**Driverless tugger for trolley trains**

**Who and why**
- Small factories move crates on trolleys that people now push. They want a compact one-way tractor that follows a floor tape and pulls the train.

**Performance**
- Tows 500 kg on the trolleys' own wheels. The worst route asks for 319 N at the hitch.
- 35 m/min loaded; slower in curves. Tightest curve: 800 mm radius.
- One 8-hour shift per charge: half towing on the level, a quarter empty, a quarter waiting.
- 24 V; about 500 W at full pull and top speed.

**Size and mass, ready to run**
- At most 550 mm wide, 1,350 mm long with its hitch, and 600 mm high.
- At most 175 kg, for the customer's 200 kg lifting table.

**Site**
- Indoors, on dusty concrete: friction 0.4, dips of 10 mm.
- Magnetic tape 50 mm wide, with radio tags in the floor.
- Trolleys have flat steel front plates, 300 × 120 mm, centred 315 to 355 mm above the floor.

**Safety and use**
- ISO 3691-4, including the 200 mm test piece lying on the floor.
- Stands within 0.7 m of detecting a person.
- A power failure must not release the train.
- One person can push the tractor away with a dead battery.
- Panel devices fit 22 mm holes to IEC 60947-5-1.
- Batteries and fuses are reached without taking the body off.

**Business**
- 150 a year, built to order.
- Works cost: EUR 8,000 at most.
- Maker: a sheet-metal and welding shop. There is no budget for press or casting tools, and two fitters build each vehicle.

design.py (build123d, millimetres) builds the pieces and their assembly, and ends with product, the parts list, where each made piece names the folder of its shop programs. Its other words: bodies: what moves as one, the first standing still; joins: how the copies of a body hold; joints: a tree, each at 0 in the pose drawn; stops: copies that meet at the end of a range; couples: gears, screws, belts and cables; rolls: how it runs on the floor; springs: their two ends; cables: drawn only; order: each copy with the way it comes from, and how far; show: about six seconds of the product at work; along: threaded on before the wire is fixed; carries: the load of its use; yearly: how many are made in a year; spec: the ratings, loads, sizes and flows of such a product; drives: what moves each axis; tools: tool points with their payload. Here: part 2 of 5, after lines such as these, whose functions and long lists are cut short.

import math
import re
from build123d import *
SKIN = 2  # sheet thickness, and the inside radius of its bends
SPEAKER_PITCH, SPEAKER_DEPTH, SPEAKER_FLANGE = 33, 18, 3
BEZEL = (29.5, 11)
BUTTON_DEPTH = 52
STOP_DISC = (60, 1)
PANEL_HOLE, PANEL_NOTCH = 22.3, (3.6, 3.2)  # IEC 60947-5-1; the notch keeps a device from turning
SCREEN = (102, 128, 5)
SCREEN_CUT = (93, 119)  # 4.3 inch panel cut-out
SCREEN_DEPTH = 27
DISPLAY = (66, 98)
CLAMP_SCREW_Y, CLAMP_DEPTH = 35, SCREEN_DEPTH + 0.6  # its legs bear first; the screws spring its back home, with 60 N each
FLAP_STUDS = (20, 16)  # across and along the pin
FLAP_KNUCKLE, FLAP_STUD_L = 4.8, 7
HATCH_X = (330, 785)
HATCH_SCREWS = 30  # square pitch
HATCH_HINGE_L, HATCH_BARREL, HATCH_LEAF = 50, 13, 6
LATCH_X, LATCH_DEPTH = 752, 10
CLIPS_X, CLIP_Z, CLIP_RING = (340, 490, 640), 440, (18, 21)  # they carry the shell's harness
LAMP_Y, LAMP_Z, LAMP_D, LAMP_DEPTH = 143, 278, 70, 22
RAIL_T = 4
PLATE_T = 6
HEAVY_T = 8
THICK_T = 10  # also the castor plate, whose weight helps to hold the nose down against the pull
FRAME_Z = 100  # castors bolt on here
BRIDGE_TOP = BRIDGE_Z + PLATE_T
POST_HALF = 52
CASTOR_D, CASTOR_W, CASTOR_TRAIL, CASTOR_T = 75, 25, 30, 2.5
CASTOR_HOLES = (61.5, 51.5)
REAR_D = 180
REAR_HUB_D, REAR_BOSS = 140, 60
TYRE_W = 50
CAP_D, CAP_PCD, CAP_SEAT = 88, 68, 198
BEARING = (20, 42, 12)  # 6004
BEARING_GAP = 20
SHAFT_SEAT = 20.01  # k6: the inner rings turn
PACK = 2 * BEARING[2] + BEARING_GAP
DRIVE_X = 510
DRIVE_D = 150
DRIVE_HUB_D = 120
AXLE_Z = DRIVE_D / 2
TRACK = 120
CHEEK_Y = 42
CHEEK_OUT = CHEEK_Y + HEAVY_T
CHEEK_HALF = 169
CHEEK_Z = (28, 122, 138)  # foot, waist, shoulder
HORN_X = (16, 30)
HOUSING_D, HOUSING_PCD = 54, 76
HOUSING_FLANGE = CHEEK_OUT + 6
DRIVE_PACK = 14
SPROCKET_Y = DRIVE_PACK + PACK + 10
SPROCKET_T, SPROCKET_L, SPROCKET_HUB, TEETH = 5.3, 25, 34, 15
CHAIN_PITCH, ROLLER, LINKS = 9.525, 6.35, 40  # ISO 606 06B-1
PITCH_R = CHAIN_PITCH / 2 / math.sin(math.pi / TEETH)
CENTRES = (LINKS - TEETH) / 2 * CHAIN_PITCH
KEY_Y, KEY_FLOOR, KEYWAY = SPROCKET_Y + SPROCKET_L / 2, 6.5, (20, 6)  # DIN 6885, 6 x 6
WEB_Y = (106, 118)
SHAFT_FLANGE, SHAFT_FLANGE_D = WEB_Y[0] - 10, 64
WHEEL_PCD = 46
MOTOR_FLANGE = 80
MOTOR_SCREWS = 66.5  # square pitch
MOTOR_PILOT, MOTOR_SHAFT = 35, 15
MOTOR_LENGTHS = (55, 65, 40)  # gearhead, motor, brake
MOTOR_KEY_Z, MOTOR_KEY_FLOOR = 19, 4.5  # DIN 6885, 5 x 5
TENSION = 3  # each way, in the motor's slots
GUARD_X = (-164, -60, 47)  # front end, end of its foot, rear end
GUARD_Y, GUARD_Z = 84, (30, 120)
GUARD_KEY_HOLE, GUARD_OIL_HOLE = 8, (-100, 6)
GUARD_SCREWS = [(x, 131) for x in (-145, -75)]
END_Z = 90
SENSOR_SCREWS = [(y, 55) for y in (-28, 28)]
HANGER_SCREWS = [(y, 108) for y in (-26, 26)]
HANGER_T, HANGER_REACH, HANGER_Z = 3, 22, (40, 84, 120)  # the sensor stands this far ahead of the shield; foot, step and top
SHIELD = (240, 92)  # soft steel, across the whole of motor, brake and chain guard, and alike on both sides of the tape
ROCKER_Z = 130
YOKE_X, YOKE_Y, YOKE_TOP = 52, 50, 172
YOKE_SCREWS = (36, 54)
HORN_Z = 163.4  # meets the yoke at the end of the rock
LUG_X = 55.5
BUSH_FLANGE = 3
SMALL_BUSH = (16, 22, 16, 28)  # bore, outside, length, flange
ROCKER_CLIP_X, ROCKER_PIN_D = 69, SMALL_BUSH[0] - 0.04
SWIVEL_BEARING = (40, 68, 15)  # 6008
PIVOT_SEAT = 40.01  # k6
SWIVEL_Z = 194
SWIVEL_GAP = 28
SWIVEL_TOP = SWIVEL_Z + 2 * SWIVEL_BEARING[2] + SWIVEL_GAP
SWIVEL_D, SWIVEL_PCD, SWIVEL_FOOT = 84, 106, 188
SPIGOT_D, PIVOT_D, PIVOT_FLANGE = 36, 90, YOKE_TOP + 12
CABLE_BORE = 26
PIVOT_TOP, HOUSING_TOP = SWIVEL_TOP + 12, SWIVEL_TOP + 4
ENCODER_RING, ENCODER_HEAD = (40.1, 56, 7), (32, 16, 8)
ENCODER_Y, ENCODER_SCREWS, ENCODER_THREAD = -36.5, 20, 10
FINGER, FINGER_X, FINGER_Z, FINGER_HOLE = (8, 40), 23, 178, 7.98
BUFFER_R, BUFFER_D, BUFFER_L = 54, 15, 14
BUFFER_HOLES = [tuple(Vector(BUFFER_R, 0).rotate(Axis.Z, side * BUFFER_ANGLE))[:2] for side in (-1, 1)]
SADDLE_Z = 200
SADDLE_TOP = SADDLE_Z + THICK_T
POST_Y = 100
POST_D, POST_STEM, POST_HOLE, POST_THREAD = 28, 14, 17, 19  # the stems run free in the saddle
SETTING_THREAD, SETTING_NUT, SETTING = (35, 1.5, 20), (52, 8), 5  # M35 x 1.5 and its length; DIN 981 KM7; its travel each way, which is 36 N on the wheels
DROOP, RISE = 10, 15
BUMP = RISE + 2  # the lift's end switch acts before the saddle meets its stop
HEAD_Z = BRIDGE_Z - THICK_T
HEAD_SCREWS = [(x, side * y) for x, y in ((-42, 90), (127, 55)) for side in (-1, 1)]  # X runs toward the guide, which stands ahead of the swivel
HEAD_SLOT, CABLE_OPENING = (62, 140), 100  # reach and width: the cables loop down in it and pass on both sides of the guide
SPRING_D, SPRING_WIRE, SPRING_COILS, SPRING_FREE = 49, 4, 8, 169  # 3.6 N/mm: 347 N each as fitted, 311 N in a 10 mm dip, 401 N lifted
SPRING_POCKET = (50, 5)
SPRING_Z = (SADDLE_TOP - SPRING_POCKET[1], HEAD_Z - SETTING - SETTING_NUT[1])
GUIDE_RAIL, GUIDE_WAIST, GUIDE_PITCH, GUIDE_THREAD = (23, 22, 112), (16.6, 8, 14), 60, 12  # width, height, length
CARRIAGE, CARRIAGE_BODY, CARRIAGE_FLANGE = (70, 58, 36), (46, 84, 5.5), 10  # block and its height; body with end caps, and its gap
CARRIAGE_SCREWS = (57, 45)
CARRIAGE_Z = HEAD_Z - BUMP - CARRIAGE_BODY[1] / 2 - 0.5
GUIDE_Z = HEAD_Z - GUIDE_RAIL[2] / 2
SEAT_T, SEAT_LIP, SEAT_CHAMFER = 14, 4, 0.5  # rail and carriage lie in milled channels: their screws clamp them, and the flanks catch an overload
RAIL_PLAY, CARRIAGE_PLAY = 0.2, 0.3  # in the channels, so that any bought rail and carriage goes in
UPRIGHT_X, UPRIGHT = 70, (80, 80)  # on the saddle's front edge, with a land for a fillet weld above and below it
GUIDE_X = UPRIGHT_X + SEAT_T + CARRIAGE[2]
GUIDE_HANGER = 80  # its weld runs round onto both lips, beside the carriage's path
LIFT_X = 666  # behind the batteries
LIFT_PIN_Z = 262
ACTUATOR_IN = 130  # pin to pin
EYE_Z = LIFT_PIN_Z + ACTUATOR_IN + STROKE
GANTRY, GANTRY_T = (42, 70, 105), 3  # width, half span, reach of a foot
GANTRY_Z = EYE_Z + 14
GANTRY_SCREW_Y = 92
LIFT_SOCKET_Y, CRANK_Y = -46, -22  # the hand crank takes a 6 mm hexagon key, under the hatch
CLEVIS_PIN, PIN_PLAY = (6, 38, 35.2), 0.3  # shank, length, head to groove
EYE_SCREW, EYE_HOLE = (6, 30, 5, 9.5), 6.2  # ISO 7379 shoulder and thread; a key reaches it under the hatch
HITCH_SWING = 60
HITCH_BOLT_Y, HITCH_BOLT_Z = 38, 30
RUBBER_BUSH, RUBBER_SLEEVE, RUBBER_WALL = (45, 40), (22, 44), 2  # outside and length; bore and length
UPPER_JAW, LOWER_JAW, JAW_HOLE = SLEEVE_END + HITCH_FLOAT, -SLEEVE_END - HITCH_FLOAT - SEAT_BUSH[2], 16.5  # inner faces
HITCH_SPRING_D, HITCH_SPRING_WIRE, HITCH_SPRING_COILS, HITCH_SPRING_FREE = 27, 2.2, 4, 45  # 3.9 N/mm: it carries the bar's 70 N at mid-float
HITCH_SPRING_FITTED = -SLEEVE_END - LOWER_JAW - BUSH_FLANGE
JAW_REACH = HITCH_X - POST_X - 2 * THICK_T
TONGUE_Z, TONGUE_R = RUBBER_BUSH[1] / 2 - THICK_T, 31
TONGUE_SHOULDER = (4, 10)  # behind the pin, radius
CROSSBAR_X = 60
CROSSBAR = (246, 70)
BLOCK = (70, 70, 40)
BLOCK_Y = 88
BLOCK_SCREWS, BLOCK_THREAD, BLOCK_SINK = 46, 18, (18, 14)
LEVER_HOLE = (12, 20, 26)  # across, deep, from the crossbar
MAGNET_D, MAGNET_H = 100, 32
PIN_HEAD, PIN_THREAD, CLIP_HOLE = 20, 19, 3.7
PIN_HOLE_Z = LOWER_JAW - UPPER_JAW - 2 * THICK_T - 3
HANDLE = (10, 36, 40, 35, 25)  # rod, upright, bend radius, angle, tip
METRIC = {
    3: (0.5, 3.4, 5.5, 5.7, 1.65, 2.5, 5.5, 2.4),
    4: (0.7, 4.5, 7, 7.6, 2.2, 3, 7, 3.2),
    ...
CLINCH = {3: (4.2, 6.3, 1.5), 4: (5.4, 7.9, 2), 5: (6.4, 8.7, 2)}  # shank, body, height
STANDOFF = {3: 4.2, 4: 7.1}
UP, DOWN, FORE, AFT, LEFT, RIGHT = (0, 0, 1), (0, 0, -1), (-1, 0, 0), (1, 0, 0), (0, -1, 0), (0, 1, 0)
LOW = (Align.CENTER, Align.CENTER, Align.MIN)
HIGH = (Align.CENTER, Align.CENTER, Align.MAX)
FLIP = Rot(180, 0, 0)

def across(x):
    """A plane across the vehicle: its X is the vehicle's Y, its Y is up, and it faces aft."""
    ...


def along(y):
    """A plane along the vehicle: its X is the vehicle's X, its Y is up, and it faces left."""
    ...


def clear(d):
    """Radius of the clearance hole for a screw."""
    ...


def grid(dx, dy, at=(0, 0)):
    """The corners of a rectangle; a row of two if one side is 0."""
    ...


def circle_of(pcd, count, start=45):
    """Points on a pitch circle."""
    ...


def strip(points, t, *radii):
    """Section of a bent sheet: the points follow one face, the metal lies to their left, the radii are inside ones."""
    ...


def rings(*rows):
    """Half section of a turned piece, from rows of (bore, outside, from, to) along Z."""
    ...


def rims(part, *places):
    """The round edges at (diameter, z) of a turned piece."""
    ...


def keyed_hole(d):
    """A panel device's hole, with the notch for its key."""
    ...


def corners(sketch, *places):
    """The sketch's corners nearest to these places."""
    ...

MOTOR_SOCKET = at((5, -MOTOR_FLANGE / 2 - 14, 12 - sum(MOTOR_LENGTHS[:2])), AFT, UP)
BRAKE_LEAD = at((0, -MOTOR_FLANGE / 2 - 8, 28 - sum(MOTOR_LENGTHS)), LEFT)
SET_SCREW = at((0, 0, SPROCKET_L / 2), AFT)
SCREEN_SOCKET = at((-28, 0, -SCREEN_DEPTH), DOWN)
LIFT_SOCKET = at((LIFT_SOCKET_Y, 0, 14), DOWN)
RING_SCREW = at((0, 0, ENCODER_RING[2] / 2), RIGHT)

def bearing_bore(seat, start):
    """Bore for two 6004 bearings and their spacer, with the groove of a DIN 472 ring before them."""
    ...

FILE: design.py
def tyre(bore, outside):
    with BuildPart() as tread:
        revolve(rings((bore, outside, -TYRE_W / 2, TYRE_W / 2)), Axis.Z)
        fillet(rims(tread, (outside, -TYRE_W / 2), (outside, TYRE_W / 2)), 6)
    return tread.part


def make_rear_tyre():
    return tyre(REAR_HUB_D, REAR_D)


def make_hub_cap():
    with BuildPart() as cap:
        with BuildSketch():
            Circle(CAP_D / 2)
            with Locations(circle_of(CAP_PCD, 8, 22.5)):
                Circle(clear(5), mode=Mode.SUBTRACT)
        extrude(amount=SKIN)
    return cap.part


def spacer(bore, outside, length):
    with BuildPart() as ring:
        revolve(rings((bore, outside, 0, length)), Axis.Z)
        chamfer(ring.edges().filter_by(GeomType.CIRCLE), 0.3)
    return ring.part


def make_inner_spacer():
    return spacer(20.2, 26, BEARING_GAP)


def make_outer_spacer():
    return spacer(36, 41.8, BEARING_GAP)


# ======== Drive unit: two chain-driven wheels that steer it by their speed difference


def make_drive_tyre():
    return tyre(DRIVE_HUB_D, DRIVE_D)


def make_drive_hub():
    inner, outer, dish = TRACK - TYRE_W / 2, TRACK + TYRE_W / 2, DRIVE_HUB_D - 12
    with BuildPart() as hub:
        revolve(rings((dish, DRIVE_HUB_D, inner, outer), (25, DRIVE_HUB_D, *WEB_Y)), Axis.Z)
        chamfer(rims(hub, (dish, inner), (dish, outer), (25, WEB_Y[0])), 1)
        with Locations(circle_of(WHEEL_PCD, 4)):
            Hole(clear(8), outer)
    return hub.part


def make_drive_shaft():
    end, shoulder, flange, nose = DRIVE_PACK - 4, SPROCKET_Y + SPROCKET_L, SHAFT_FLANGE, WEB_Y[1] - 2
    with BuildPart() as shaft:
        revolve(rings((0, SHAFT_SEAT, end, shoulder), (0, 30, shoulder, flange), (0, SHAFT_FLANGE_D, flange, WEB_Y[0]), (0, 24.95, WEB_Y[0], nose)), Axis.Z)
        revolve(rings((19, SHAFT_SEAT, DRIVE_PACK - 1.3, DRIVE_PACK)), Axis.Z, mode=Mode.SUBTRACT)  # DIN 471 groove
        chamfer(rims(shaft, (SHAFT_SEAT, end), (SHAFT_FLANGE_D, flange), (SHAFT_FLANGE_D, WEB_Y[0]), (24.95, nose)), 0.8)
        with Locations(circle_of(WHEEL_PCD, 4)):
            Hole(4, nose)
        with BuildSketch(Plane.YZ.offset(KEY_FLOOR)):  # DIN 6885 keyway
            with Locations((0, KEY_Y)):
                SlotOverall(*KEYWAY, rotation=90)
        extrude(amount=4, mode=Mode.SUBTRACT)
    return shaft.part


def make_sprocket_spacer():
    return spacer(20.2, 26, SPROCKET_Y - DRIVE_PACK - PACK)


def make_axle_housing():
    start, end, body = DRIVE_PACK - 6, DRIVE_PACK + PACK + 3, HOUSING_D - 0.05
    with BuildPart() as housing:
        revolve(rings((36, body, start, CHEEK_OUT), (36, 90, CHEEK_OUT, HOUSING_FLANGE), (36, 52, HOUSING_FLANGE, end)), Axis.Z)
        revolve(bearing_bore(BEARING[1], DRIVE_PACK), Axis.Z, mode=Mode.SUBTRACT)
        chamfer(rims(housing, (body, start), (BEARING[1], start), (90, CHEEK_OUT), (90, HOUSING_FLANGE), (52, end)), 0.8)
        with Locations(circle_of(HOUSING_PCD, 4)):
            Hole(clear(6), end)
    return housing.part


def make_carrier_cheek():
    foot, waist, shoulder = CHEEK_Z
    step, passage = LUG_X + 3, (CENTRES - MOTOR_FLANGE / 2 - 5, AXLE_Z + MOTOR_FLANGE / 2 + 3)  # the other motor lies in the passage
    with BuildPart() as cheek:
        with BuildSketch(Plane.XZ) as outline:
            Polygon((-CHEEK_HALF, foot), (passage[0], foot), passage, (CHEEK_HALF, passage[1]), (CHEEK_HALF, shoulder), (step, shoulder), (step, waist), (-step, waist), (-step, shoulder), (-CHEEK_HALF, shoulder), align=None)
            with Locations(grid(sum(HORN_X), 0, (0, waist))):  # horns that end the rock
                Rectangle(HORN_X[1] - HORN_X[0], HORN_Z - waist, align=(Align.CENTER, Align.MIN))
            fillet(corners(outline, (-CHEEK_HALF, foot), (passage[0], foot), passage, (step, waist), (-step, waist)), 4)
            with Locations((0, AXLE_Z)):
                Circle(HOUSING_D / 2, mode=Mode.SUBTRACT)
                with Locations(circle_of(HOUSING_PCD, 4)):
                    Circle(3, mode=Mode.SUBTRACT)
            with Locations((-CENTRES, AXLE_Z)):
                SlotCenterToCenter(2 * TENSION, MOTOR_PILOT + 0.6, mode=Mode.SUBTRACT)
                with Locations(grid(MOTOR_SCREWS, MOTOR_SCREWS)):
                    SlotCenterToCenter(2 * TENSION, 2 * clear(6), mode=Mode.SUBTRACT)
            with Locations(GUARD_SCREWS):
                Circle(2.5, mode=Mode.SUBTRACT)
        extrude(amount=HEAVY_T)
    return cheek.part


def make_rocker_lug():
    with BuildPart() as lug:
        with BuildSketch(Plane.YZ):
            with Locations((0, CHEEK_Z[1])):
                Rectangle(2 * CHEEK_Y, 50, align=(Align.CENTER, Align.MAX))
            with Locations((0, ROCKER_Z)):
                Circle(22)
                Circle(SMALL_BUSH[1] / 2, mode=Mode.SUBTRACT)
        extrude(amount=THICK_T)
    return lug.part


def make_carrier_end():
    with BuildPart() as end:
        with BuildSketch(Plane.YZ):
            with Locations((0, END_Z)):
                Rectangle(2 * CHEEK_Y, CHEEK_Z[2] - END_Z, align=(Align.CENTER, Align.MIN))
            with Locations((0, CHEEK_Z[2])):  # the rocker pin goes in through here
                SlotCenterToCenter(2 * (CHEEK_Z[2] - ROCKER_Z), 24, rotation=90, mode=Mode.SUBTRACT)
            with Locations(HANGER_SCREWS):
                Circle(2, mode=Mode.SUBTRACT)
        extrude(amount=RAIL_T)
    return end.part


def make_chain_guard():
    front, step, rear = GUARD_X
    (bottom, top), lip = GUARD_Z, HOUSING_FLANGE + 3
    with BuildPart() as guard:
        extrude(across(front) * strip([(CHEEK_OUT, CHEEK_Z[2]), (CHEEK_OUT, top), (GUARD_Y, top), (GUARD_Y, bottom), (lip, bottom)], SKIN, SKIN), rear - front, dir=AFT)
        extrude(Plane.XY.offset(bottom + SKIN) * strip([(front - SKIN, lip), (front - SKIN, GUARD_Y), (front + SKIN, GUARD_Y)], SKIN, SKIN), top - bottom - 2 * SKIN, dir=UP)
        with Locations((step, 0, 0)):  # clear of the axle housing
            Box(rear - step, lip, CHEEK_Z[2], align=Align.MIN, mode=Mode.SUBTRACT)
        with BuildSketch(along(GUARD_Y + SKIN)):
            with Locations((0, AXLE_Z)):  # it comes straight off over the shaft's flange
                Circle(SHAFT_FLANGE_D / 2 + 1)
            with Locations(grid(MOTOR_SCREWS, MOTOR_SCREWS, (-CENTRES, AXLE_Z))):  # the chain is tensioned and oiled with the guard on
                SlotCenterToCenter(2 * TENSION, GUARD_KEY_HOLE)
            with Locations((GUARD_OIL_HOLE[0], AXLE_Z - PITCH_R + GUARD_OIL_HOLE[1])):
                Circle(GUARD_OIL_HOLE[1] / 2)
        extrude(amount=2 * SKIN, mode=Mode.SUBTRACT)
        with BuildSketch(along(CHEEK_OUT + SKIN)):
            with Locations(GUARD_SCREWS):
                Circle(clear(5))
        extrude(amount=SKIN, mode=Mode.SUBTRACT)
    return guard.part


def make_guard_end():
    with BuildPart() as end:
        with BuildSketch(Plane.YZ) as outline:
            with Locations((CHEEK_OUT, sum(GUARD_Z) / 2)):
                Rectangle(GUARD_Y + SKIN - CHEEK_OUT, GUARD_Z[1] - GUARD_Z[0] + 2 * SKIN, align=(Align.MIN, Align.CENTER))
            fillet(outline.vertices().group_by(Axis.X)[-1], 2 * SKIN)
        extrude(amount=RAIL_T)
    return end.part


def make_sensor_shield():  # it leads the stray field of motor and brake past the sensor
    with BuildPart() as shield:
        with BuildSketch(Plane.YZ):
            with Locations((0, CHEEK_Z[0])):
                RectangleRounded(*SHIELD, 10, align=(Align.CENTER, Align.MIN))
            with Locations(HANGER_SCREWS):
                Circle(clear(4), mode=Mode.SUBTRACT)
        extrude(amount=SKIN)
    return shield.part


def make_sensor_hanger():  # an outrigger of aluminium, so that it leaves the tape's field alone
    (foot, step, top), back = HANGER_Z, HANGER_T - HANGER_REACH
    with BuildPart() as hanger:
        extrude(Plane.XZ * strip([(back, foot), (back, step), (0, step), (0, top)], HANGER_T, HANGER_T), CHEEK_Y - 2, both=True)
        with BuildSketch(Plane.YZ):
            with Locations(HANGER_SCREWS):  # slots set the height over the tape
                SlotCenterToCenter(10, 2 * clear(4), rotation=90)
            with Locations(SENSOR_SCREWS):
                Circle(CLINCH[4][0] / 2)
        extrude(amount=-HANGER_REACH, mode=Mode.SUBTRACT)
    return hanger.part


def make_rocker_yoke():
    with BuildPart() as yoke:
        low = ROCKER_Z - 18
        extrude(Plane.XZ * strip([(YOKE_X, low), (YOKE_X, YOKE_TOP), (-YOKE_X, YOKE_TOP), (-YOKE_X, low)], PLATE_T, 8), YOKE_Y, both=True)
        with BuildSketch(Plane.YZ):
            Polygon((-16, low), (16, low), (YOKE_Y, ROCKER_Z + 8), (YOKE_Y, YOKE_TOP), (-YOKE_Y, YOKE_TOP), (-YOKE_Y, ROCKER_Z + 8), align=None)
            with Locations((0, ROCKER_Z)):
                Circle(SMALL_BUSH[0] / 2, mode=Mode.SUBTRACT)
        extrude(amount=YOKE_X, both=True, mode=Mode.INTERSECT)
        with Locations((0, 0, YOKE_TOP)):
            Hole(SPIGOT_D / 2, PLATE_T)
            with Locations(grid(*YOKE_SCREWS)):
                Hole(clear(8), PLATE_T)
    return yoke.part


def make_rocker_pin():
    d, half = ROCKER_PIN_D, ROCKER_CLIP_X + 4
    with BuildPart() as pin:
        revolve(rings((0, d, -half, half)), Axis.Z)
        revolve(rings((15.2, d, ROCKER_CLIP_X, ROCKER_CLIP_X + 1.1), (15.2, d, -ROCKER_CLIP_X - 1.1, -ROCKER_CLIP_X)), Axis.Z, mode=Mode.SUBTRACT)  # DIN 471 grooves
        chamfer(rims(pin, (d, -half), (d, half)), 1)
    return pin.part


def make_swivel_pivot():
    foot, flange, top, spigot = YOKE_TOP - 4, PIVOT_FLANGE, PIVOT_TOP, SPIGOT_D - 0.4
    with BuildPart() as pivot:
        revolve(rings((CABLE_BORE, spigot, foot, YOKE_TOP), (CABLE_BORE, PIVOT_D, YOKE_TOP, flange), (CABLE_BORE, 47, flange, SWIVEL_Z), (CABLE_BORE, PIVOT_SEAT, SWIVEL_Z, top)), Axis.Z)
        revolve(rings((37.5, PIVOT_SEAT, SWIVEL_TOP, SWIVEL_TOP + 1.85)), Axis.Z, mode=Mode.SUBTRACT)  # DIN 471 groove
        chamfer(rims(pivot, (spigot, foot), (PIVOT_D, YOKE_TOP), (PIVOT_D, flange), (PIVOT_SEAT, top)), 0.8)
        chamfer(rims(pivot, (CABLE_BORE, foot), (CABLE_BORE, top)), 2)
        with Locations(grid(*YOKE_SCREWS)):
            Hole(4, top)
        with Locations(Location((PIVOT_D / 2, 0, FINGER_Z), (0, 90, 0))):  # stop finger
            Hole(FINGER_HOLE / 2, PIVOT_D / 2 - FINGER_X)
    return pivot.part


ENCODER_HOLES = grid(ENCODER_SCREWS, 0, (0, ENCODER_Y))


def make_swivel_housing():
    top, body = HOUSING_TOP, SWIVEL_D - 0.05
    with BuildPart() as housing:
        revolve(rings((61, 124, SWIVEL_FOOT, SADDLE_Z), (61, body, SADDLE_Z, top)), Axis.Z)
        revolve(rings((0, SWIVEL_BEARING[1], SWIVEL_FOOT, SWIVEL_TOP), (0, 71, SWIVEL_Z - 2.65, SWIVEL_Z)), Axis.Z, mode=Mode.SUBTRACT)  # seat and DIN 472 groove
        chamfer(rims(housing, (SWIVEL_BEARING[1], SWIVEL_FOOT), (124, SWIVEL_FOOT), (124, SADDLE_Z), (body, top)), 0.8)
        with Locations(circle_of(SWIVEL_PCD, 4) + BUFFER_HOLES):
            Hole(4, top)
        with Locations([(x, y, top) for x, y in ENCODER_HOLES]):
            Hole(1.5, ENCODER_THREAD)
    return housing.part


def make_swivel_inner_spacer():
    return spacer(40.2, 47, SWIVEL_GAP)


def make_swivel_outer_spacer():
    return spacer(61, 67.8, SWIVEL_GAP)


def make_saddle():
    tip, waist, half = DRIVE_X - LIFT_X - 24, 58, UPRIGHT[0] / 2
    with BuildPart() as saddle:
        with BuildSketch(Plane.XY.offset(SADDLE_Z)) as outline:
            Polygon((tip, -20), (-45, -waist), (45, -waist), (UPRIGHT_X, -half), (UPRIGHT_X, half), (45, waist), (-45, waist), (tip, 20), align=None)
            fillet(outline.vertices().group_by(Axis.X)[0], 8)
            SlotCenterToCenter(2 * POST_Y, SPRING_POCKET[0] + 10, rotation=90)
            Circle(SWIVEL_D / 2, mode=Mode.SUBTRACT)
            with Locations(circle_of(SWIVEL_PCD, 4)):
                Circle(clear(8), mode=Mode.SUBTRACT)
            with Locations(grid(0, 2 * POST_Y)):
                Circle(POST_HOLE / 2, mode=Mode.SUBTRACT)
        extrude(amount=THICK_T)
        with Locations([(x, y, SADDLE_TOP) for x, y in grid(0, 2 * POST_Y)]):  # spring seats
            Hole(SPRING_POCKET[0] / 2, SPRING_POCKET[1])
    return saddle.part


def channel_section(outside, inside):
    """Section of a seat: its floor lies on the Y axis, and its lips rise toward +X, so far apart inside."""
    flank = inside / 2
    with BuildSketch() as section:
        with Locations((-SEAT_T, 0)):
            Rectangle(SEAT_T + SEAT_LIP, outside, align=(Align.MIN, Align.CENTER))
        Rectangle(SEAT_LIP, 2 * flank, align=(Align.MIN, Align.CENTER), mode=Mode.SUBTRACT)
        chamfer(corners(section, (SEAT_LIP, -flank), (SEAT_LIP, flank)), SEAT_CHAMFER)
    return section.sketch


def make_saddle_upright():  # its channel seats the carriage
    with BuildPart() as upright:
        extrude(Pos(UPRIGHT_X + SEAT_T, 0, CARRIAGE_Z) * channel_section(UPRIGHT[0], CARRIAGE[0] + CARRIAGE_PLAY), UPRIGHT[1] / 2, both=True)
        with BuildSketch(across(UPRIGHT_X)), Locations(grid(*CARRIAGE_SCREWS, (0, CARRIAGE_Z))):
            Circle(3)
        extrude(amount=SEAT_T, mode=Mode.SUBTRACT)
    return upright.part


def make_lift_link():  # the slot leaves the suspension free until the pin reaches its top
    top, bottom, slot = LIFT_PIN_Z + DROOP - 0.3, LIFT_PIN_Z - BUMP - 1, 6.6
    with BuildPart() as link:
        with BuildSketch(Plane.YZ):
            with Locations((0, SADDLE_TOP)):
                Rectangle(26, top - SADDLE_TOP, align=(Align.CENTER, Align.MIN))
            with Locations((0, top)):
                Circle(13)
            with Locations((0, (top + bottom) / 2)):
                SlotCenterToCenter(top - bottom, slot, rotation=90, mode=Mode.SUBTRACT)
        extrude(amount=PLATE_T)
    return link.part


def make_guide_hanger():  # its channel seats the rail
    with BuildPart() as hanger:
        extrude(Location((GUIDE_X, 0, GUIDE_Z), (0, 0, 180)) * channel_section(GUIDE_HANGER, GUIDE_RAIL[0] + RAIL_PLAY), GUIDE_RAIL[2] / 2, both=True)
        with BuildSketch(across(GUIDE_X)), Locations(grid(0, GUIDE_PITCH, (0, GUIDE_Z))):
            Circle(clear(6))
        extrude(amount=SEAT_T, mode=Mode.SUBTRACT)
    return hanger.part


def make_spring_post():  # it centres the spring and carries its setting nut; its shoulder ends the bump, and the washer under its stem the droop
    foot, shoulder, (d, _, long) = SADDLE_Z - DROOP, SPRING_Z[0] + BUMP, SETTING_THREAD
    with BuildPart() as post:
        revolve(rings((0, POST_STEM, foot, shoulder), (0, POST_D, shoulder, HEAD_Z - long), (0, d, HEAD_Z - long, HEAD_Z)), Axis.Z)
        chamfer(rims(post, (POST_STEM, foot), (POST_D, shoulder)), 0.8)
        chamfer(rims(post, (d, HEAD_Z - long), (d, HEAD_Z)), 1.2)
        with Locations(Pos(0, 0, HEAD_Z), Pos(0, 0, foot) * FLIP):
            Hole(4, POST_THREAD)
    return post.part


def make_head_plate():
    (rear, half), (front, waist), (reach, wide), rim = HEAD_SCREWS[1], HEAD_SCREWS[3], HEAD_SLOT, 16
    with BuildPart() as plate:
        with BuildSketch(Plane.XY.offset(HEAD_Z)) as outline:
            side = [(rear - rim, half + rim), (reach, half + rim), (front + rim, waist + rim)]
            Polygon(*[(x, -y) for x, y in side], *side[::-1], align=None)
            fillet(outline.vertices(), rim)
            SlotCenterToCenter(2 * POST_Y, SETTING_THREAD[0] + 6, rotation=90)
            with Locations((reach, 0)):
                RectangleRounded(3 * reach, wide, 25, align=(Align.MAX, Align.CENTER), mode=Mode.SUBTRACT)
            with Locations(grid(0, 2 * POST_Y)):
                Circle(clear(8), mode=Mode.SUBTRACT)
            with Locations(HEAD_SCREWS):
                Circle(5, mode=Mode.SUBTRACT)
        extrude(amount=THICK_T)
    return plate.part


def make_suspension_spring():
    with BuildPart() as spring:
        revolve(rings((SPRING_D - 2 * SPRING_WIRE, SPRING_D, 0, SPRING_Z[1] - SPRING_Z[0])), Axis.Z)
    return spring.part


def make_lift_gantry():
    wide, span, reach = GANTRY
    foot, top = BRIDGE_TOP + GANTRY_T, GANTRY_Z + GANTRY_T
    with BuildPart() as gantry:
        extrude(Plane.YZ * strip([(reach, foot), (span, foot), (span, top), (-span, top), (-span, foot), (-reach, foot)], GANTRY_T, GANTRY_T), wide / 2, both=True)
        with BuildSketch():
            with Locations(grid(0, 2 * GANTRY_SCREW_Y)):  # slots line the rod up with the links
                SlotCenterToCenter(3, 2 * clear(6), rotation=90)
            with Locations((0, (LIFT_SOCKET_Y + CRANK_Y) / 2)):  # for the actuator's plug and the hand crank
                SlotCenterToCenter(CRANK_Y - LIFT_SOCKET_Y, 20, rotation=90)
        extrude(amount=top, mode=Mode.SUBTRACT)
    return gantry.part


def gantry_rib(hole):
    half, top = GANTRY[1] - 8, GANTRY_Z - EYE_Z
    with BuildPart() as rib:
        with BuildSketch(Plane.YZ):
            Polygon((-half, top), (-half, top - 8), (-12, -11), (12, -11), (half, top - 8), (half, top), align=None)
            Circle(hole / 2, mode=Mode.SUBTRACT)
        extrude(amount=PLATE_T)
    return rib.part


def make_gantry_rib():
    return gantry_rib(EYE_HOLE)


def make_tapped_rib():
    return gantry_rib(EYE_SCREW[2])


# ======== Hitch: a bar swings and floats on a drop pin, and tilts in a rubber bush; its two magnets take the first trolley by its front plate


def make_clevis_plate():
    with BuildPart() as plate:
        with BuildSketch(Plane.YZ):
            with Locations((0, (UPPER_JAW + LOWER_JAW) / 2)):
                RectangleRounded(2 * POST_HALF + 4, UPPER_JAW - LOWER_JAW + 2 * (THICK_T + 8), 8)
            with Locations(grid(2 * HITCH_BOLT_Y, 2 * HITCH_BOLT_Z)):
                Circle(5, mode=Mode.SUBTRACT)
        extrude(amount=THICK_T)
    return plate.part


def make_clevis_jaw():
    with BuildPart() as jaw:
        with BuildSketch():
            Rectangle(JAW_REACH, 46, align=(Align.MAX, Align.CENTER))
            Circle(23)
            Circle(JAW_HOLE / 2, mode=Mode.SUBTRACT)
        extrude(amount=THICK_T)
    return jaw.part


def make_hitch_tongue():  # its shoulders meet the clevis plate at the ends of the swing
    (x, r), swing = TONGUE_SHOULDER, math.radians(HITCH_SWING)
    half = (JAW_REACH - r + x * math.cos(swing)) / math.sin(swing) + r
    with BuildPart() as tongue:
        with BuildSketch() as outline:
            Polygon((x - r, -half), (20, -half), (CROSSBAR_X, -30), (CROSSBAR_X, 30), (20, half), (x - r, half), align=None)
            fillet(corners(outline, (x - r, -half), (x - r, half), (20, -half), (20, half)), r)
            Circle(TONGUE_R)
            fillet(corners(outline, (x - r, -TONGUE_R), (x - r, TONGUE_R)), 5)
            Circle(RUBBER_BUSH[0] / 2, mode=Mode.SUBTRACT)
        extrude(amount=THICK_T)
    return tongue.part


def make_hitch_spring():
    with BuildPart() as spring:
        revolve(rings((HITCH_SPRING_D - 2 * HITCH_SPRING_WIRE, HITCH_SPRING_D, 0, HITCH_SPRING_FITTED)), Axis.Z)
    return spring.part


BLOCK_HOLES = [p for y in (-BLOCK_Y, BLOCK_Y) for p in grid(BLOCK_SCREWS, BLOCK_SCREWS, (y, 0))]


def make_crossbar():
    with BuildPart() as bar:
        with BuildSketch(Plane.YZ):
            RectangleRounded(*CROSSBAR, 3)
            with Locations(BLOCK_HOLES):
                Circle(clear(6), mode=Mode.SUBTRACT)
        extrude(amount=THICK_T)
    return bar.part


def make_magnet_block():
    with BuildPart() as block:
        Box(*BLOCK, align=LOW)
        with Locations(FLIP):
            CounterBoreHole(clear(10), BLOCK_SINK[0] / 2, BLOCK_SINK[1], BLOCK[2])
            with Locations(grid(BLOCK_SCREWS, BLOCK_SCREWS)):
                Hole(3, BLOCK_THREAD)
        with Locations(Location((BLOCK[0] / 2, 0, LEVER_HOLE[2]), (0, 90, 0))):  # takes a bar to swing the hitch by; without power the train is parted at the drop pin
            Hole(LEVER_HOLE[0] / 2, LEVER_HOLE[1])
    return block.part


def make_drop_pin():
    d, tip = SMALL_BUSH[0] - 0.06, PIN_HOLE_Z - 9  # 16 mm hitch pin
    with BuildPart() as pin:
        revolve(rings((0, d, tip, 0), (0, 26, 0, PIN_HEAD)), Axis.Z)
        chamfer(rims(pin, (d, tip), (26, PIN_HEAD)), 2)
        with Locations((0, 0, PIN_HEAD)):
            Hole(HANDLE[0] / 2, PIN_THREAD)
        with Locations(Location((0, 0, PIN_HOLE_Z), (0, 90, 0))):
            Hole(CLIP_HOLE / 2)
    return pin.part


def make_pin_handle():
    d, upright, radius, angle, tip = HANDLE
    with BuildPart() as handle:
        with BuildLine(Plane.XZ) as path:
            stem = Line((0, 0), (0, upright))
            bow = JernArc(stem @ 1, stem % 1, radius, angle)
            PolarLine(bow @ 1, tip, direction=bow % 1)
        with BuildSketch():
            Circle(d / 2)
        sweep(path=path.line)
    return handle.part


# ======== Standard parts


def hexagon(across_flats):
    with BuildSketch() as section:
        RegularPolygon(across_flats / 2, 6, major_radius=False)
    return section.sketch


def make_socket_screw(d, length):
    head, key = METRIC[d][2], METRIC[d][5]
    with BuildPart() as screw:
        revolve(rings((0, d, -length, 0), (0, head, 0, d)), Axis.Z)
        chamfer(rims(screw, (d, -length), (head, d)), min(0.1 * d, 0.6))
        extrude(Pos(0, 0, d) * hexagon(key), -0.55 * d, mode=Mode.SUBTRACT)
    return screw.part


def make_button_screw(d, length):
    head, high, key = METRIC[d][3:6]
    with BuildPart() as screw:
        with BuildSketch(Plane.XZ):
            with BuildLine():
                Polyline((0.4 * d, high), (0, high), (0, -length), (d / 2 - 0.4, -length), (d / 2, 0.4 - length), (d / 2, 0), (head / 2, 0), (head / 2, 0.15 * high))
                RadiusArc((0.4 * d, high), (head / 2, 0.15 * high), head / 2)
            make_face()
        revolve(axis=Axis.Z)
        extrude(Pos(0, 0, high) * hexagon(0.8 * key), -0.6 * high, mode=Mode.SUBTRACT)
    return screw.part


def make_countersunk_screw(d, length):
    with BuildPart() as screw:
        with BuildSketch(Plane.XZ):
            Polygon((0, 0), (0, -length), (d / 2 - 0.4, -length), (d / 2, 0.4 - length), (d / 2, -0.62 * d), (1.12 * d, 0), align=None)
        revolve(axis=Axis.Z)
        extrude(hexagon(0.8 * METRIC[d][5]), -0.45 * d, mode=Mode.SUBTRACT)
    return screw.part


def make_set_screw(d, length):
    with BuildPart() as screw:
        Cylinder(d / 2, length, align=HIGH)
        chamfer(rims(screw, (d, -length)), 0.1 * d)
        extrude(hexagon(d / 2), -0.4 * d, mode=Mode.SUBTRACT)
    return screw.part


def make_lock_nut(d):
    flats, high = METRIC[d][6:]
    with BuildPart() as nut:
        extrude(hexagon(flats), high)
        with Locations((0, 0, high)):
            Cone(0.47 * flats, 0.4 * flats, max(0.3 * d, 1.2 + d / 7), align=LOW)
        Hole(d / 2)
    return nut.part


def make_flange_nut(d):  # DIN 6926
    with BuildPart() as nut:
        revolve(rings((d, 2 * d + 2, 0, 2)), Axis.Z)
        with Locations((0, 0, 2)):
            add(make_lock_nut(d))
    return nut.part


def make_slotted_nut():  # DIN 981
    outside, high = SETTING_NUT
    with BuildPart() as nut:
        revolve(rings((SETTING_THREAD[0], outside, 0, high)), Axis.Z)
        with PolarLocations(outside / 2, 4):
            Box(4, 5, high, align=LOW, mode=Mode.SUBTRACT)
    return nut.part


def make_washer(bore, outside, thickness):
    with BuildPart() as washer:
        revolve(rings((bore, outside, 0, thickness)), Axis.Z)
    return washer.part


def make_clinch_nut(d):
    shank, body, high = CLINCH[d]
    with BuildPart() as nut:
        revolve(rings((d, shank, -0.9, 0), (d, body, 0, high)), Axis.Z)
    return nut.part


def make_standoff(d, length):
    return make_washer(d, STANDOFF[d], length)


def make_stud(d, length):
    with BuildPart() as stud:
        Cylinder(d / 2, length, align=LOW)
        chamfer(rims(stud, (d, length)), 0.12 * d)
    return stud.part


def make_rod(d, length):
    with BuildPart() as rod:
        Cylinder(d / 2, length, align=HIGH)
        chamfer(rims(rod, (d, -length)), 0.1 * d)
    return rod.part


def make_dowel(d, length):
    with BuildPart() as dowel:
        Cylinder(d / 2, length, align=LOW)
        chamfer(rims(dowel, (d, 0), (d, length)), 0.1 * d)
    return dowel.part


def make_bearing_ring(bore, outside, width):
    with BuildPart() as ring:
        revolve(rings((bore, outside, 0, width)), Axis.Z)
        chamfer(ring.edges().filter_by(GeomType.CIRCLE), 0.3)
    return ring.part


def make_bush(bore, outside, length, flange):
    with BuildPart() as bush:
        revolve(rings((bore, outside, BUSH_FLANGE - length, 0), (bore, flange, 0, BUSH_FLANGE)), Axis.Z)
        chamfer(rims(bush, (bore, BUSH_FLANGE - length), (outside, BUSH_FLANGE - length), (bore, BUSH_FLANGE), (flange, BUSH_FLANGE)), 0.4)
    return bush.part


def make_shaft_circlip(groove, thickness, lug, back, hole, gap):  # DIN 471
    inner, ear = groove / 2, gap / 2 + hole
    with BuildPart() as ring:
        with BuildSketch():
            with Locations((0, 0.2 * back)):
                Circle(inner + 0.8 * back)
            with Locations(grid(2 * ear, 0, (0, -0.6 * inner))):
                Rectangle(2 * hole, inner + lug, align=(Align.CENTER, Align.MAX))
            Circle(inner + lug, mode=Mode.INTERSECT)
            Circle(inner, mode=Mode.SUBTRACT)
            Rectangle(gap, inner + 2 * lug, align=(Align.CENTER, Align.MAX), mode=Mode.SUBTRACT)
            with Locations(grid(2 * ear, 0, (0, -math.sqrt((inner + lug - hole) ** 2 - ear**2)))):
                Circle(hole / 2, mode=Mode.SUBTRACT)
        extrude(amount=thickness)
    return ring.part

def make_bore_circlip(groove, thickness, lug, back, hole, gap):  # DIN 472
    outer, ear = groove / 2, gap / 2 + hole
    with BuildPart() as ring:
        with BuildSketch():
            Circle(outer)
            with Locations((0, -0.2 * back)):
                Circle(outer - 0.8 * back, mode=Mode.SUBTRACT)
            with Locations(grid(2 * ear, 0, (0, -outer))):
                Rectangle(2 * hole, 2 * lug + 1)
            Circle(outer, mode=Mode.INTERSECT)
            Rectangle(gap, 2 * outer, align=(Align.CENTER, Align.MAX), mode=Mode.SUBTRACT)
            with Locations(grid(2 * ear, 0, (0, lug / 2 + 1.5 - outer))):
                Circle(hole / 2, mode=Mode.SUBTRACT)
        extrude(amount=thickness)
    return ring.part


def make_key(side, length):  # DIN 6885 A
    with BuildPart() as key:
        with BuildSketch(Plane.YZ):
            SlotOverall(length, side, rotation=90)
        extrude(amount=side)
    return key.part


def make_clevis_pin():
    d, length, groove = CLEVIS_PIN
    with BuildPart() as pin:
        revolve(rings((0, d, -length, 0), (0, d + 4, 0, 2)), Axis.Z)
        chamfer(rims(pin, (d, -length), (d + 4, 2)), 0.8)
        revolve(rings((d - 1, d, -groove - 0.75, -groove)), Axis.Z, mode=Mode.SUBTRACT)
    return pin.part


def make_shoulder_screw():
    d, long, small, reach = EYE_SCREW
    with BuildPart() as screw:
        revolve(rings((0, small, -reach, 0), (0, d - 0.02, 0, long), (0, 10, long, long + 4.5)), Axis.Z)
        chamfer(rims(screw, (small, -reach), (10, long + 4.5)), 0.5)
        extrude(Pos(0, 0, long + 4.5) * hexagon(3), -2.5, mode=Mode.SUBTRACT)
    return screw.part


def make_e_clip(groove):  # DIN 6799
    with BuildPart() as clip:
        with BuildSketch():
            Circle(1.1 * groove)
            Circle(groove / 2, mode=Mode.SUBTRACT)
            Rectangle(2 * groove, 0.82 * groove, align=(Align.MIN, Align.CENTER), mode=Mode.SUBTRACT)
        extrude(amount=0.7)
    return clip.part


def make_r_clip(d, length, pin):  # DIN 11024
    grip, loop, bend, y = (pin + d) / 2 + 0.05, 2.4 * d, 2 * d, 3.2 * d
    x = math.sqrt((grip + bend) ** 2 - y**2)
    back = -x - math.sqrt((bend + loop) ** 2 - (y - loop) ** 2)
    f, g = loop / (loop + bend), grip / (grip + bend)
    tip = length + back - loop - d / 2
    with BuildPart() as clip:
        with BuildLine() as wire:
            Line((tip, 0), (back, 0))
            eye = TangentArc((back, 0), (back + f * (-x - back), loop + f * (y - loop)), tangent=FORE)
            neck = TangentArc(eye @ 1, (-g * x, g * y), tangent=eye % 1)
            seat = TangentArc(neck @ 1, (g * x, g * y), tangent=neck % 1)
            TangentArc(seat @ 1, (x + 0.77 * bend, y - 0.64 * bend), tangent=seat % 1)
        with BuildSketch(Plane((tip, 0, 0), z_dir=FORE)):
            Circle(d / 2)
        sweep(path=wire.line)
    return clip.part


def make_buffer_pin():
    with BuildPart() as pin:
        revolve(rings((0, 8, -10, 0), (0, BUFFER_D, 0, 2), (0, 10, 2, BUFFER_L)), Axis.Z)
        chamfer(rims(pin, (8, -10)), 0.8)
        extrude(Pos(0, 0, BUFFER_L) * hexagon(5), -4, mode=Mode.SUBTRACT)
    return pin.part


def make_buffer_sleeve():
    with BuildPart() as sleeve:
        revolve(rings((10, BUFFER_D, 2, BUFFER_L)), Axis.Z)
        fillet(rims(sleeve, (BUFFER_D, BUFFER_L)), 1)
    return sleeve.part


def make_rubber_pad(d, high):
    with BuildPart() as pad:
        Cone(0.42 * d, d / 2, high, align=HIGH)
    return pad.part


def make_grommet(hole, bore, rim, lip, panel):
    with BuildPart() as grommet:
        revolve(rings((bore, rim, 0, lip), (bore, hole, -panel, 0), (bore, rim, -panel - lip, -panel)), Axis.Z)
        fillet(rims(grommet, *[(d, z) for d in (bore, rim) for z in (lip, -panel - lip)]), 0.4 * lip)
    return grommet.part


def make_snap_bushing(hole, bore, rim, panel):
    body, tip = hole - 0.1, -panel - 4
    with BuildPart() as bushing:
        with BuildSketch(Plane.XZ):
            Polygon((bore / 2, 0), (bore / 2, tip), (body / 2 - 0.3, tip), (hole / 2 + 0.4, -panel), (body / 2, -panel), (body / 2, 0), align=None)
        revolve(axis=Axis.Z)
        with PolarLocations(0, 2, angular_range=180):  # slits between the barbed fingers
            Box(rim, 1.5, -tip, align=HIGH, mode=Mode.SUBTRACT)
        revolve(rings((bore, rim, 0, 1.6)), Axis.Z)
    return bushing.part


def make_harness_clip():
    bore, outside = CLIP_RING
    with BuildPart() as clip:
        with BuildSketch(Plane.YZ), Locations((0, outside / 2 + 1)):
            Circle(outside / 2)
            Circle(bore / 2, mode=Mode.SUBTRACT)
            Rectangle(outside, 2, align=(Align.MIN, Align.CENTER), mode=Mode.SUBTRACT)
        extrude(amount=6, both=True)
        with BuildSketch():
            RectangleRounded(28, 28, 3)
        extrude(amount=2)
    return clip.part


def make_panel_nut(d, across_flats):
    with BuildPart() as nut:
        extrude(hexagon(across_flats), 3)
        Hole(d / 2)
    return nut.part


# ======== Bought units: running gear


def make_castor_top():
    with BuildPart() as top:
        with BuildSketch():
            RectangleRounded(77, 67, 6)
            with Locations(grid(*CASTOR_HOLES)):
                Circle(4.1, mode=Mode.SUBTRACT)
        extrude(amount=-CASTOR_T)
        with Locations(Pos(0, 0, -CASTOR_T) * FLIP):  # upper ball race
            Cone(18, 23, 4.3, align=LOW)
        revolve(rings((0, 10, -14.2, -CASTOR_T), (0, 14, -16.5, -14.2)), Axis.Z)  # king pin
    return top.part


def make_castor_fork():
    crown, axle, hub = -11.5, CASTOR_D / 2 - FRAME_Z, CASTOR_W + 7
    with BuildPart() as fork:
        with BuildSketch(Plane.YZ), Locations((0, crown - FRAME_Z)):
            RectangleRounded(hub + 2 * CASTOR_T, 2 * FRAME_Z, 6)
            RectangleRounded(hub, 2 * (FRAME_Z - CASTOR_T), 3.5, mode=Mode.SUBTRACT)
        extrude(amount=CASTOR_D, both=True)
        with BuildSketch(Plane.XZ):
            Polygon((-25, crown), (-CASTOR_TRAIL - 10.4, axle), (-CASTOR_TRAIL + 7, axle - 7.6), (25, crown - 9), (25, crown), align=None)
            with Locations((-CASTOR_TRAIL, axle)):
                Circle(10.5)
        extrude(amount=CASTOR_D, both=True, mode=Mode.INTERSECT)
        with Locations((0, 0, crown)):  # lower ball race
            Cone(25, 23, 4.5, align=LOW)
            Cylinder(5.1, 20, mode=Mode.SUBTRACT)
        with Locations(Location((-CASTOR_TRAIL, 0, axle), (90, 0, 0))):
            Cylinder(4, hub + 18)
        for side in (-1, 1):  # bolt head and nut
            extrude(Plane((-CASTOR_TRAIL, side * (hub / 2 + CASTOR_T), axle), AFT, (0, side, 0)) * hexagon(13), 5.2)
    return fork.part


def make_castor_wheel():
    half = CASTOR_W / 2
    with BuildPart() as wheel:
        revolve(rings((50, CASTOR_D, -half, half), (8.2, 50, -5, 5), (8.2, 18, -half - 3.3, half + 3.3)), Axis.Z)
        fillet(rims(wheel, (CASTOR_D, -half), (CASTOR_D, half)), 4)
    return wheel.part


def make_gearmotor_case():
    gearhead, motor, _ = MOTOR_LENGTHS
    with BuildPart() as case:
        with BuildSketch():
            RectangleRounded(MOTOR_FLANGE, MOTOR_FLANGE, 6)
        extrude(amount=-gearhead)
        with BuildSketch(Plane.XY.offset(-gearhead)) as stator:
            Rectangle(MOTOR_FLANGE, MOTOR_FLANGE)
            chamfer(stator.vertices(), 13)
        extrude(amount=-motor)
        Cylinder(MOTOR_PILOT / 2, 3, align=LOW)
        with Locations(MOTOR_SOCKET):  # angled M17 socket for phases and Hall sensors
            Box(20, 28, 20, align=HIGH)
            Cylinder(8.5, 10, align=LOW)
        revolve(rings((0, MOTOR_SHAFT + 0.1, -20, 3)), Axis.Z, mode=Mode.SUBTRACT)
        with Locations(grid(MOTOR_SCREWS, MOTOR_SCREWS)):
            Hole(3, 15)
    return case.part


def make_gearmotor_brake():
    front = -sum(MOTOR_LENGTHS[:2])
    with BuildPart() as brake:
        revolve(rings((0, MOTOR_FLANGE - 4, -sum(MOTOR_LENGTHS), front)), Axis.Z)
        fillet(rims(brake, (MOTOR_FLANGE - 4, -sum(MOTOR_LENGTHS))), 4)
        with Locations(BRAKE_LEAD):
            Cylinder(5, 12, align=HIGH)
    return brake.part


def make_gearmotor_shaft():
    with BuildPart() as shaft:
        revolve(rings((0, MOTOR_SHAFT, -19.9, 35)), Axis.Z)
        chamfer(rims(shaft, (MOTOR_SHAFT, 35)), 0.8)
        with Locations((MOTOR_KEY_FLOOR, 0, MOTOR_KEY_Z)):
            add(make_key(5, 20), mode=Mode.SUBTRACT)
    return shaft.part


def make_sprocket(bore, key, key_top):
    tip, root = PITCH_R + 1.95, PITCH_R - 2.8
    with BuildPart() as sprocket:
        with BuildSketch(Plane.XZ):
            Polygon((bore / 2, -SPROCKET_T / 2), (root, -SPROCKET_T / 2), (tip, 1.2 - SPROCKET_T / 2), (tip, SPROCKET_T / 2 - 1.2), (root, SPROCKET_T / 2), (SPROCKET_HUB / 2, SPROCKET_T / 2), (SPROCKET_HUB / 2, SPROCKET_L - SPROCKET_T / 2), (bore / 2, SPROCKET_L - SPROCKET_T / 2), align=None)
        revolve(axis=Axis.Z)
        with BuildSketch(), PolarLocations(PITCH_R, TEETH):  # roller seats and flanks
            Circle(ROLLER / 2 + 0.04)
            Polygon((-1.25, -2.96), (3, -4.76), (3, 4.76), (-1.25, 2.96), align=None)
        extrude(amount=SPROCKET_T / 2, both=True, mode=Mode.SUBTRACT)
        with Locations((key_top / 2, 0)):
            Box(key_top, key, 2 * SPROCKET_L, mode=Mode.SUBTRACT)
        with Locations(SET_SCREW * Pos(0, 0, SPROCKET_HUB / 2)):
            Cylinder(key / 2, SPROCKET_HUB / 2, align=HIGH, mode=Mode.SUBTRACT)
    return sprocket.part


def chain_pins():
    """From the bottom of the motor's sprocket, a pitch at a time."""
    run, pins = CENTRES / CHAIN_PITCH, []
    for k in range(LINKS // 2):
        pins.append(Vector(k * CHAIN_PITCH, PITCH_R) if k < run else Vector(CENTRES, 0) + Vector(0, PITCH_R).rotate(Axis.Z, (run - k) * 360 / TEETH))
    return pins + [Vector(CENTRES, 0) - p for p in pins]


def make_chain():
    with BuildPart() as chain:
        with BuildSketch(), Locations((CENTRES / 2, 0)):  # side plates
            SlotCenterToCenter(CENTRES, 2 * PITCH_R + 8.26)
            SlotCenterToCenter(CENTRES, 2 * PITCH_R - 8.26, mode=Mode.SUBTRACT)
        extrude(amount=5.4, both=True)
        Box(4 * CENTRES, CENTRES, 5.72, mode=Mode.SUBTRACT)
        with Locations(chain_pins()):
            Cylinder(ROLLER / 2, 5.72)
            Cylinder(1.64, 13.5)
    return chain.part


def make_actuator_case():
    gearbox, nose = 14, ACTUATOR_IN - 17
    with BuildPart() as case:
        with BuildSketch(Plane.XY.offset(gearbox)), Locations((-19, 0)):
            SlotCenterToCenter(38, 44)
        extrude(amount=30)
        fillet(case.edges().filter_by(Plane.XY), 2.5)
        with BuildSketch(Plane.XZ):  # rear eye
            Rectangle(20, gearbox, align=(Align.CENTER, Align.MIN))
            Circle(10)
            Circle(3.2, mode=Mode.SUBTRACT)
        extrude(amount=10, both=True)
        revolve(rings((20.3, 33, gearbox + 30, nose - 14), (20.3, 36, nose - 14, nose)), Axis.Z)
        with Locations((-38, 0, gearbox + 30)):  # motor
            Cylinder(17, 58, align=LOW)
        with Locations(LIFT_SOCKET):
            Cylinder(6, 10, align=LOW)
        with Locations((CRANK_Y, 0, gearbox)):  # hand crank
            Cylinder(7, 8, align=HIGH)
        extrude(Pos(CRANK_Y, 0, gearbox) * hexagon(6), -8, mode=Mode.SUBTRACT)
    return case.part


def make_actuator_rod():
    with BuildPart() as rod:
        revolve(rings((0, 20, 44.5 - ACTUATOR_IN, 10)), Axis.Z)
        chamfer(rims(rod, (20, 10)), 2)
        with Locations(Rot(90, 0, 0)):
            Hole(3.2)
    return rod.part


def guide_section(play):
    (wide, high, _), (waist, start, end) = GUIDE_RAIL, GUIDE_WAIST
    with BuildSketch(Plane.XZ) as section:
        Rectangle(wide + 2 * play, high + play, align=(Align.CENTER, Align.MIN))
        with Locations(grid(waist + wide + 2 * play, 0, (0, (start + end) / 2))):  # ball tracks
            Rectangle(wide, end - start - 2 * play, mode=Mode.SUBTRACT)
    return section.sketch


def make_guide_rail():
    with BuildPart() as rail:
        extrude(guide_section(0), GUIDE_RAIL[2] / 2, both=True)
        with Locations(FLIP), Locations(grid(0, GUIDE_PITCH)):
            Hole(3, GUIDE_THREAD)
    return rail.part


def make_guide_carriage():
    (wide, block, high), (body, long, gap) = CARRIAGE, CARRIAGE_BODY
    with BuildPart() as carriage:
        with Locations((0, 0, gap)):
            Box(body, long, high - gap - 2, align=LOW)
        with Locations((0, 0, high)):
            Box(wide, block, CARRIAGE_FLANGE, align=HIGH)
            with Locations(grid(*CARRIAGE_SCREWS)):
                Hole(clear(6), CARRIAGE_FLANGE)
        extrude(guide_section(0.05), long, both=True, mode=Mode.SUBTRACT)
    return carriage.part


def make_encoder_ring():
    bore, outside, high = ENCODER_RING
    with BuildPart() as ring:
        revolve(rings((bore, outside, 0, high)), Axis.Z)
        chamfer(rims(ring, (bore, 0)), 0.4)
        with Locations(RING_SCREW):
            Cylinder(1.5, outside, align=LOW, mode=Mode.SUBTRACT)
    return ring.part


def make_encoder_head():
    with BuildPart() as head:
        with BuildSketch():
            with Locations((0, ENCODER_Y)):
                RectangleRounded(*ENCODER_HEAD[:2], 3)
            with Locations(ENCODER_HOLES):
                Circle(clear(3), mode=Mode.SUBTRACT)
        extrude(amount=ENCODER_HEAD[2])
    return head.part


def make_bush_sleeve(bore, long):
    with BuildPart() as sleeve:
        revolve(rings((bore, bore + 2 * RUBBER_WALL, -long / 2, long / 2)), Axis.Z)
        chamfer(sleeve.edges().filter_by(GeomType.CIRCLE), 0.4)
    return sleeve.part


def make_bush_rubber():
    outside, long = RUBBER_BUSH
    with BuildPart() as rubber:
        revolve(rings((RUBBER_SLEEVE[0] + 2 * RUBBER_WALL, outside - 2 * RUBBER_WALL, 2 - long / 2, long / 2 - 2)), Axis.Z)
    return rubber.part


def make_magnet():
    with BuildPart() as magnet:
        revolve(rings((0, MAGNET_D, 0, MAGNET_H)), Axis.Z)
        chamfer(magnet.edges().filter_by(GeomType.CIRCLE), 1)
        revolve(rings((44, MAGNET_D - 12, MAGNET_H - 0.5, MAGNET_H)), Axis.Z, mode=Mode.SUBTRACT)  # potted coil
        Hole(5, 18)
    return magnet.part


# ======== Bought units: hinges and latch


def hinge_leaf(side, wide, long, thick, barrel, span, pin):
    """A leaf beside its pin, with the stretch of barrel that is its own; the fixed one carries the pin."""
    with BuildPart() as leaf:
        with BuildSketch():
            RectangleRounded(wide, long, 3)
            with Locations((-side * (wide - barrel - 0.4) / 2, 0)):
                Rectangle(wide, long, mode=Mode.SUBTRACT)
            with Locations((side * barrel / 2, sum(span) / 2)):
                Rectangle(barrel, span[1] - span[0])
        extrude(amount=thick)
        with Locations(Location((0, sum(span) / 2, barrel / 2), (90, 0, 0))):
            Cylinder(barrel / 2, span[1] - span[0])
        with Locations(Location((0, 0, barrel / 2), (90, 0, 0))):
            Cylinder(barrel / 4 + (0 if pin else 0.03), long, mode=Mode.ADD if pin else Mode.SUBTRACT)
    return leaf.part


def make_hatch_leaf(side):
    with BuildPart() as leaf:
        add(hinge_leaf(side, HATCH_HINGE_L, HATCH_HINGE_L, HATCH_LEAF, HATCH_BARREL, (-HATCH_HINGE_L / 2, 6) if side < 0 else (6.2, HATCH_HINGE_L / 2), side < 0))
        with Locations([(x, y, HATCH_LEAF) for x, y in grid(0, HATCH_SCREWS, (side * HATCH_SCREWS / 2, 0))]):
            CounterSinkHole(2.65, 5.6, HATCH_LEAF, 90)
    return leaf.part


def make_flap_leaf(side):
    thick = FLAP_KNUCKLE / 4
    with BuildPart() as leaf:
        add(hinge_leaf(side, 30, 30, thick, FLAP_KNUCKLE, (-15, 0) if side > 0 else (0.2, 15), side > 0))
        with Locations(grid(0, FLAP_STUDS[1], (side * FLAP_STUDS[0] / 2, 0))):  # studs, whose heads meet when it is open
            Cylinder(1.5, FLAP_STUD_L, align=HIGH)
            Cylinder(2.8, FLAP_KNUCKLE / 2, align=LOW)
    return leaf.part


def make_latch_body():
    with BuildPart() as body:
        Cylinder(9.5, LATCH_DEPTH, align=HIGH)
        Box(19, 16, 2 * LATCH_DEPTH, mode=Mode.INTERSECT)
        Cone(13, 11, 3, align=LOW)
        Hole(5.05)
    return body.part


def make_latch_wing():
    with BuildPart() as wing:
        revolve(rings((0, 10, -LATCH_DEPTH - 0.1, 3.1), (0, 18, 3.1, 7)), Axis.Z)
        with BuildSketch(Plane.XY.offset(7)):
            SlotOverall(36, 7, rotation=90)
        extrude(amount=14, taper=4)
    return wing.part


def make_latch_cam():
    root, tip = -LATCH_DEPTH - 0.1, -2 * SKIN
    with BuildPart() as cam:
        extrude(Plane.XZ * strip([(HATCH_X[1] - LATCH_X, tip), (16, tip), (16, root), (-8, root)], SKIN, 1), 8, both=True)
        extrude(Pos(0, 0, root - SKIN) * hexagon(8), -3.5)
    return cam.part


# ======== Bought units: controls, sensors and supply


def panel_key(barrel, deep=1.6):
    """The key that lies in the notch of a panel's hole."""
    with BuildPart() as key:
        with Locations((barrel / 2, 0)):
            Box(2.4, 3, deep, align=HIGH)
    return key.part


def make_button_barrel():
    with BuildPart() as barrel:
        revolve(rings((0, 22, -18, 0), (0, BEZEL[0], 0, 1), (22.8, BEZEL[0], 1, BEZEL[1])), Axis.Z)
        chamfer(rims(barrel, BEZEL), 2.2)
        add(panel_key(22))
    return barrel.part


def make_button_cap():
    with BuildPart() as cap:
        revolve(rings((0, 22.5, 5, BEZEL[1]), (0, 12, 1, 5)), Axis.Z)
        fillet(rims(cap, (22.5, BEZEL[1])), 0.8)
    return cap.part


def make_selector_handle():
    with BuildPart() as handle:
        revolve(rings((0, 22.5, 1, BEZEL[1] + 0.5)), Axis.Z)
        with BuildSketch(Plane.XY.offset(BEZEL[1] + 0.5)):
            RectangleRounded(27, 8, 3.5, rotation=45)
        extrude(amount=14, taper=3)
    return handle.part


def make_stop_body():
    with BuildPart() as body:
        revolve(rings((0, 22, -18, 0), (0, BEZEL[0], 0, BEZEL[1])), Axis.Z)
        fillet(rims(body, BEZEL), 1.2)
        add(panel_key(22, STOP_DISC[1] + 1.6))
    return body.part


def make_stop_disc():
    with BuildPart() as disc:
        with BuildSketch():
            Circle(STOP_DISC[0] / 2)
            add(keyed_hole(PANEL_HOLE), mode=Mode.SUBTRACT)
        extrude(amount=STOP_DISC[1])
    return disc.part


def make_stop_head():
    with BuildPart() as head:
        revolve(rings((0, 18, BEZEL[1], 20), (0, 40, 20, 39)), Axis.Z)
        fillet(rims(head, (40, 39)), 9)
        fillet(rims(head, (40, 20)), 1.5)
    return head.part


def make_ring_nut():
    with BuildPart() as nut:
        with BuildSketch():
            Circle(14)
            with PolarLocations(14, 8):
                Circle(1.2, mode=Mode.SUBTRACT)
            Circle(11, mode=Mode.SUBTRACT)
        extrude(amount=5)
    return nut.part


def make_contact_block():
    with BuildPart() as block:
        with BuildSketch(Plane.XY.offset(-14)):
            RectangleRounded(40, 30, 2)
        extrude(amount=-10)
        with Locations((0, 0, -14)):
            Hole(11, 4)
        with Locations([(0, y, -24) for y in (-10, 0, 10)]):
            Box(38, 9.6, BUTTON_DEPTH - 24, align=HIGH)
        with Locations([(x, y, -BUTTON_DEPTH) for x, y in grid(28, 20)]):  # terminal screws
            Hole(3.3, 3)
    return block.part


def make_lamp_body():
    with BuildPart() as body:
        revolve(rings((0, 22, -LAMP_DEPTH, 0), (0, LAMP_D, 0, 3), (0, 0.55 * LAMP_D, 3, 12)), Axis.Z)
        fillet(rims(body, (0.55 * LAMP_D, 12)), 4)
    return body.part


def make_lamp_lens():
    with BuildPart() as lens:
        revolve(rings((0.55 * LAMP_D, LAMP_D, 3, 10)), Axis.Z)
        fillet(rims(lens, (LAMP_D, 10)), 5)
    return lens.part


def make_speaker():
    with BuildPart() as speaker:
        with BuildSketch():
            RectangleRounded(40, 40, 3.5)
            with Locations(grid(SPEAKER_PITCH, SPEAKER_PITCH)):
                Circle(1.6, mode=Mode.SUBTRACT)
        extrude(amount=SPEAKER_FLANGE)
        revolve(rings((0, 36, SPEAKER_FLANGE, 9), (0, 28, 9, SPEAKER_DEPTH)), Axis.Z)
        Cone(17, 6, 7, align=LOW, mode=Mode.SUBTRACT)
    return speaker.part


def make_screen_case():
    with BuildPart() as case:
        with BuildSketch():
            RectangleRounded(*SCREEN[:2], 5)
        extrude(amount=SCREEN[2])
        chamfer(case.edges().group_by(Axis.Z)[-1], 1.5)
        Box(SCREEN_CUT[0] - 1, SCREEN_CUT[1] - 1, SCREEN_DEPTH, align=HIGH)
        with Locations((0, 0, SCREEN[2])):
            Box(*DISPLAY, 2, align=HIGH, mode=Mode.SUBTRACT)
        with Locations([(x, y, -SCREEN_DEPTH) for x, y in grid(0, 2 * CLAMP_SCREW_Y)]):
            Hole(2, 10)
        with Locations(SCREEN_SOCKET):
            Cylinder(6, 10, align=LOW)
    return case.part


def make_screen_glass():
    with BuildPart() as glass:
        Box(*DISPLAY, 1, align=LOW)
    return glass.part
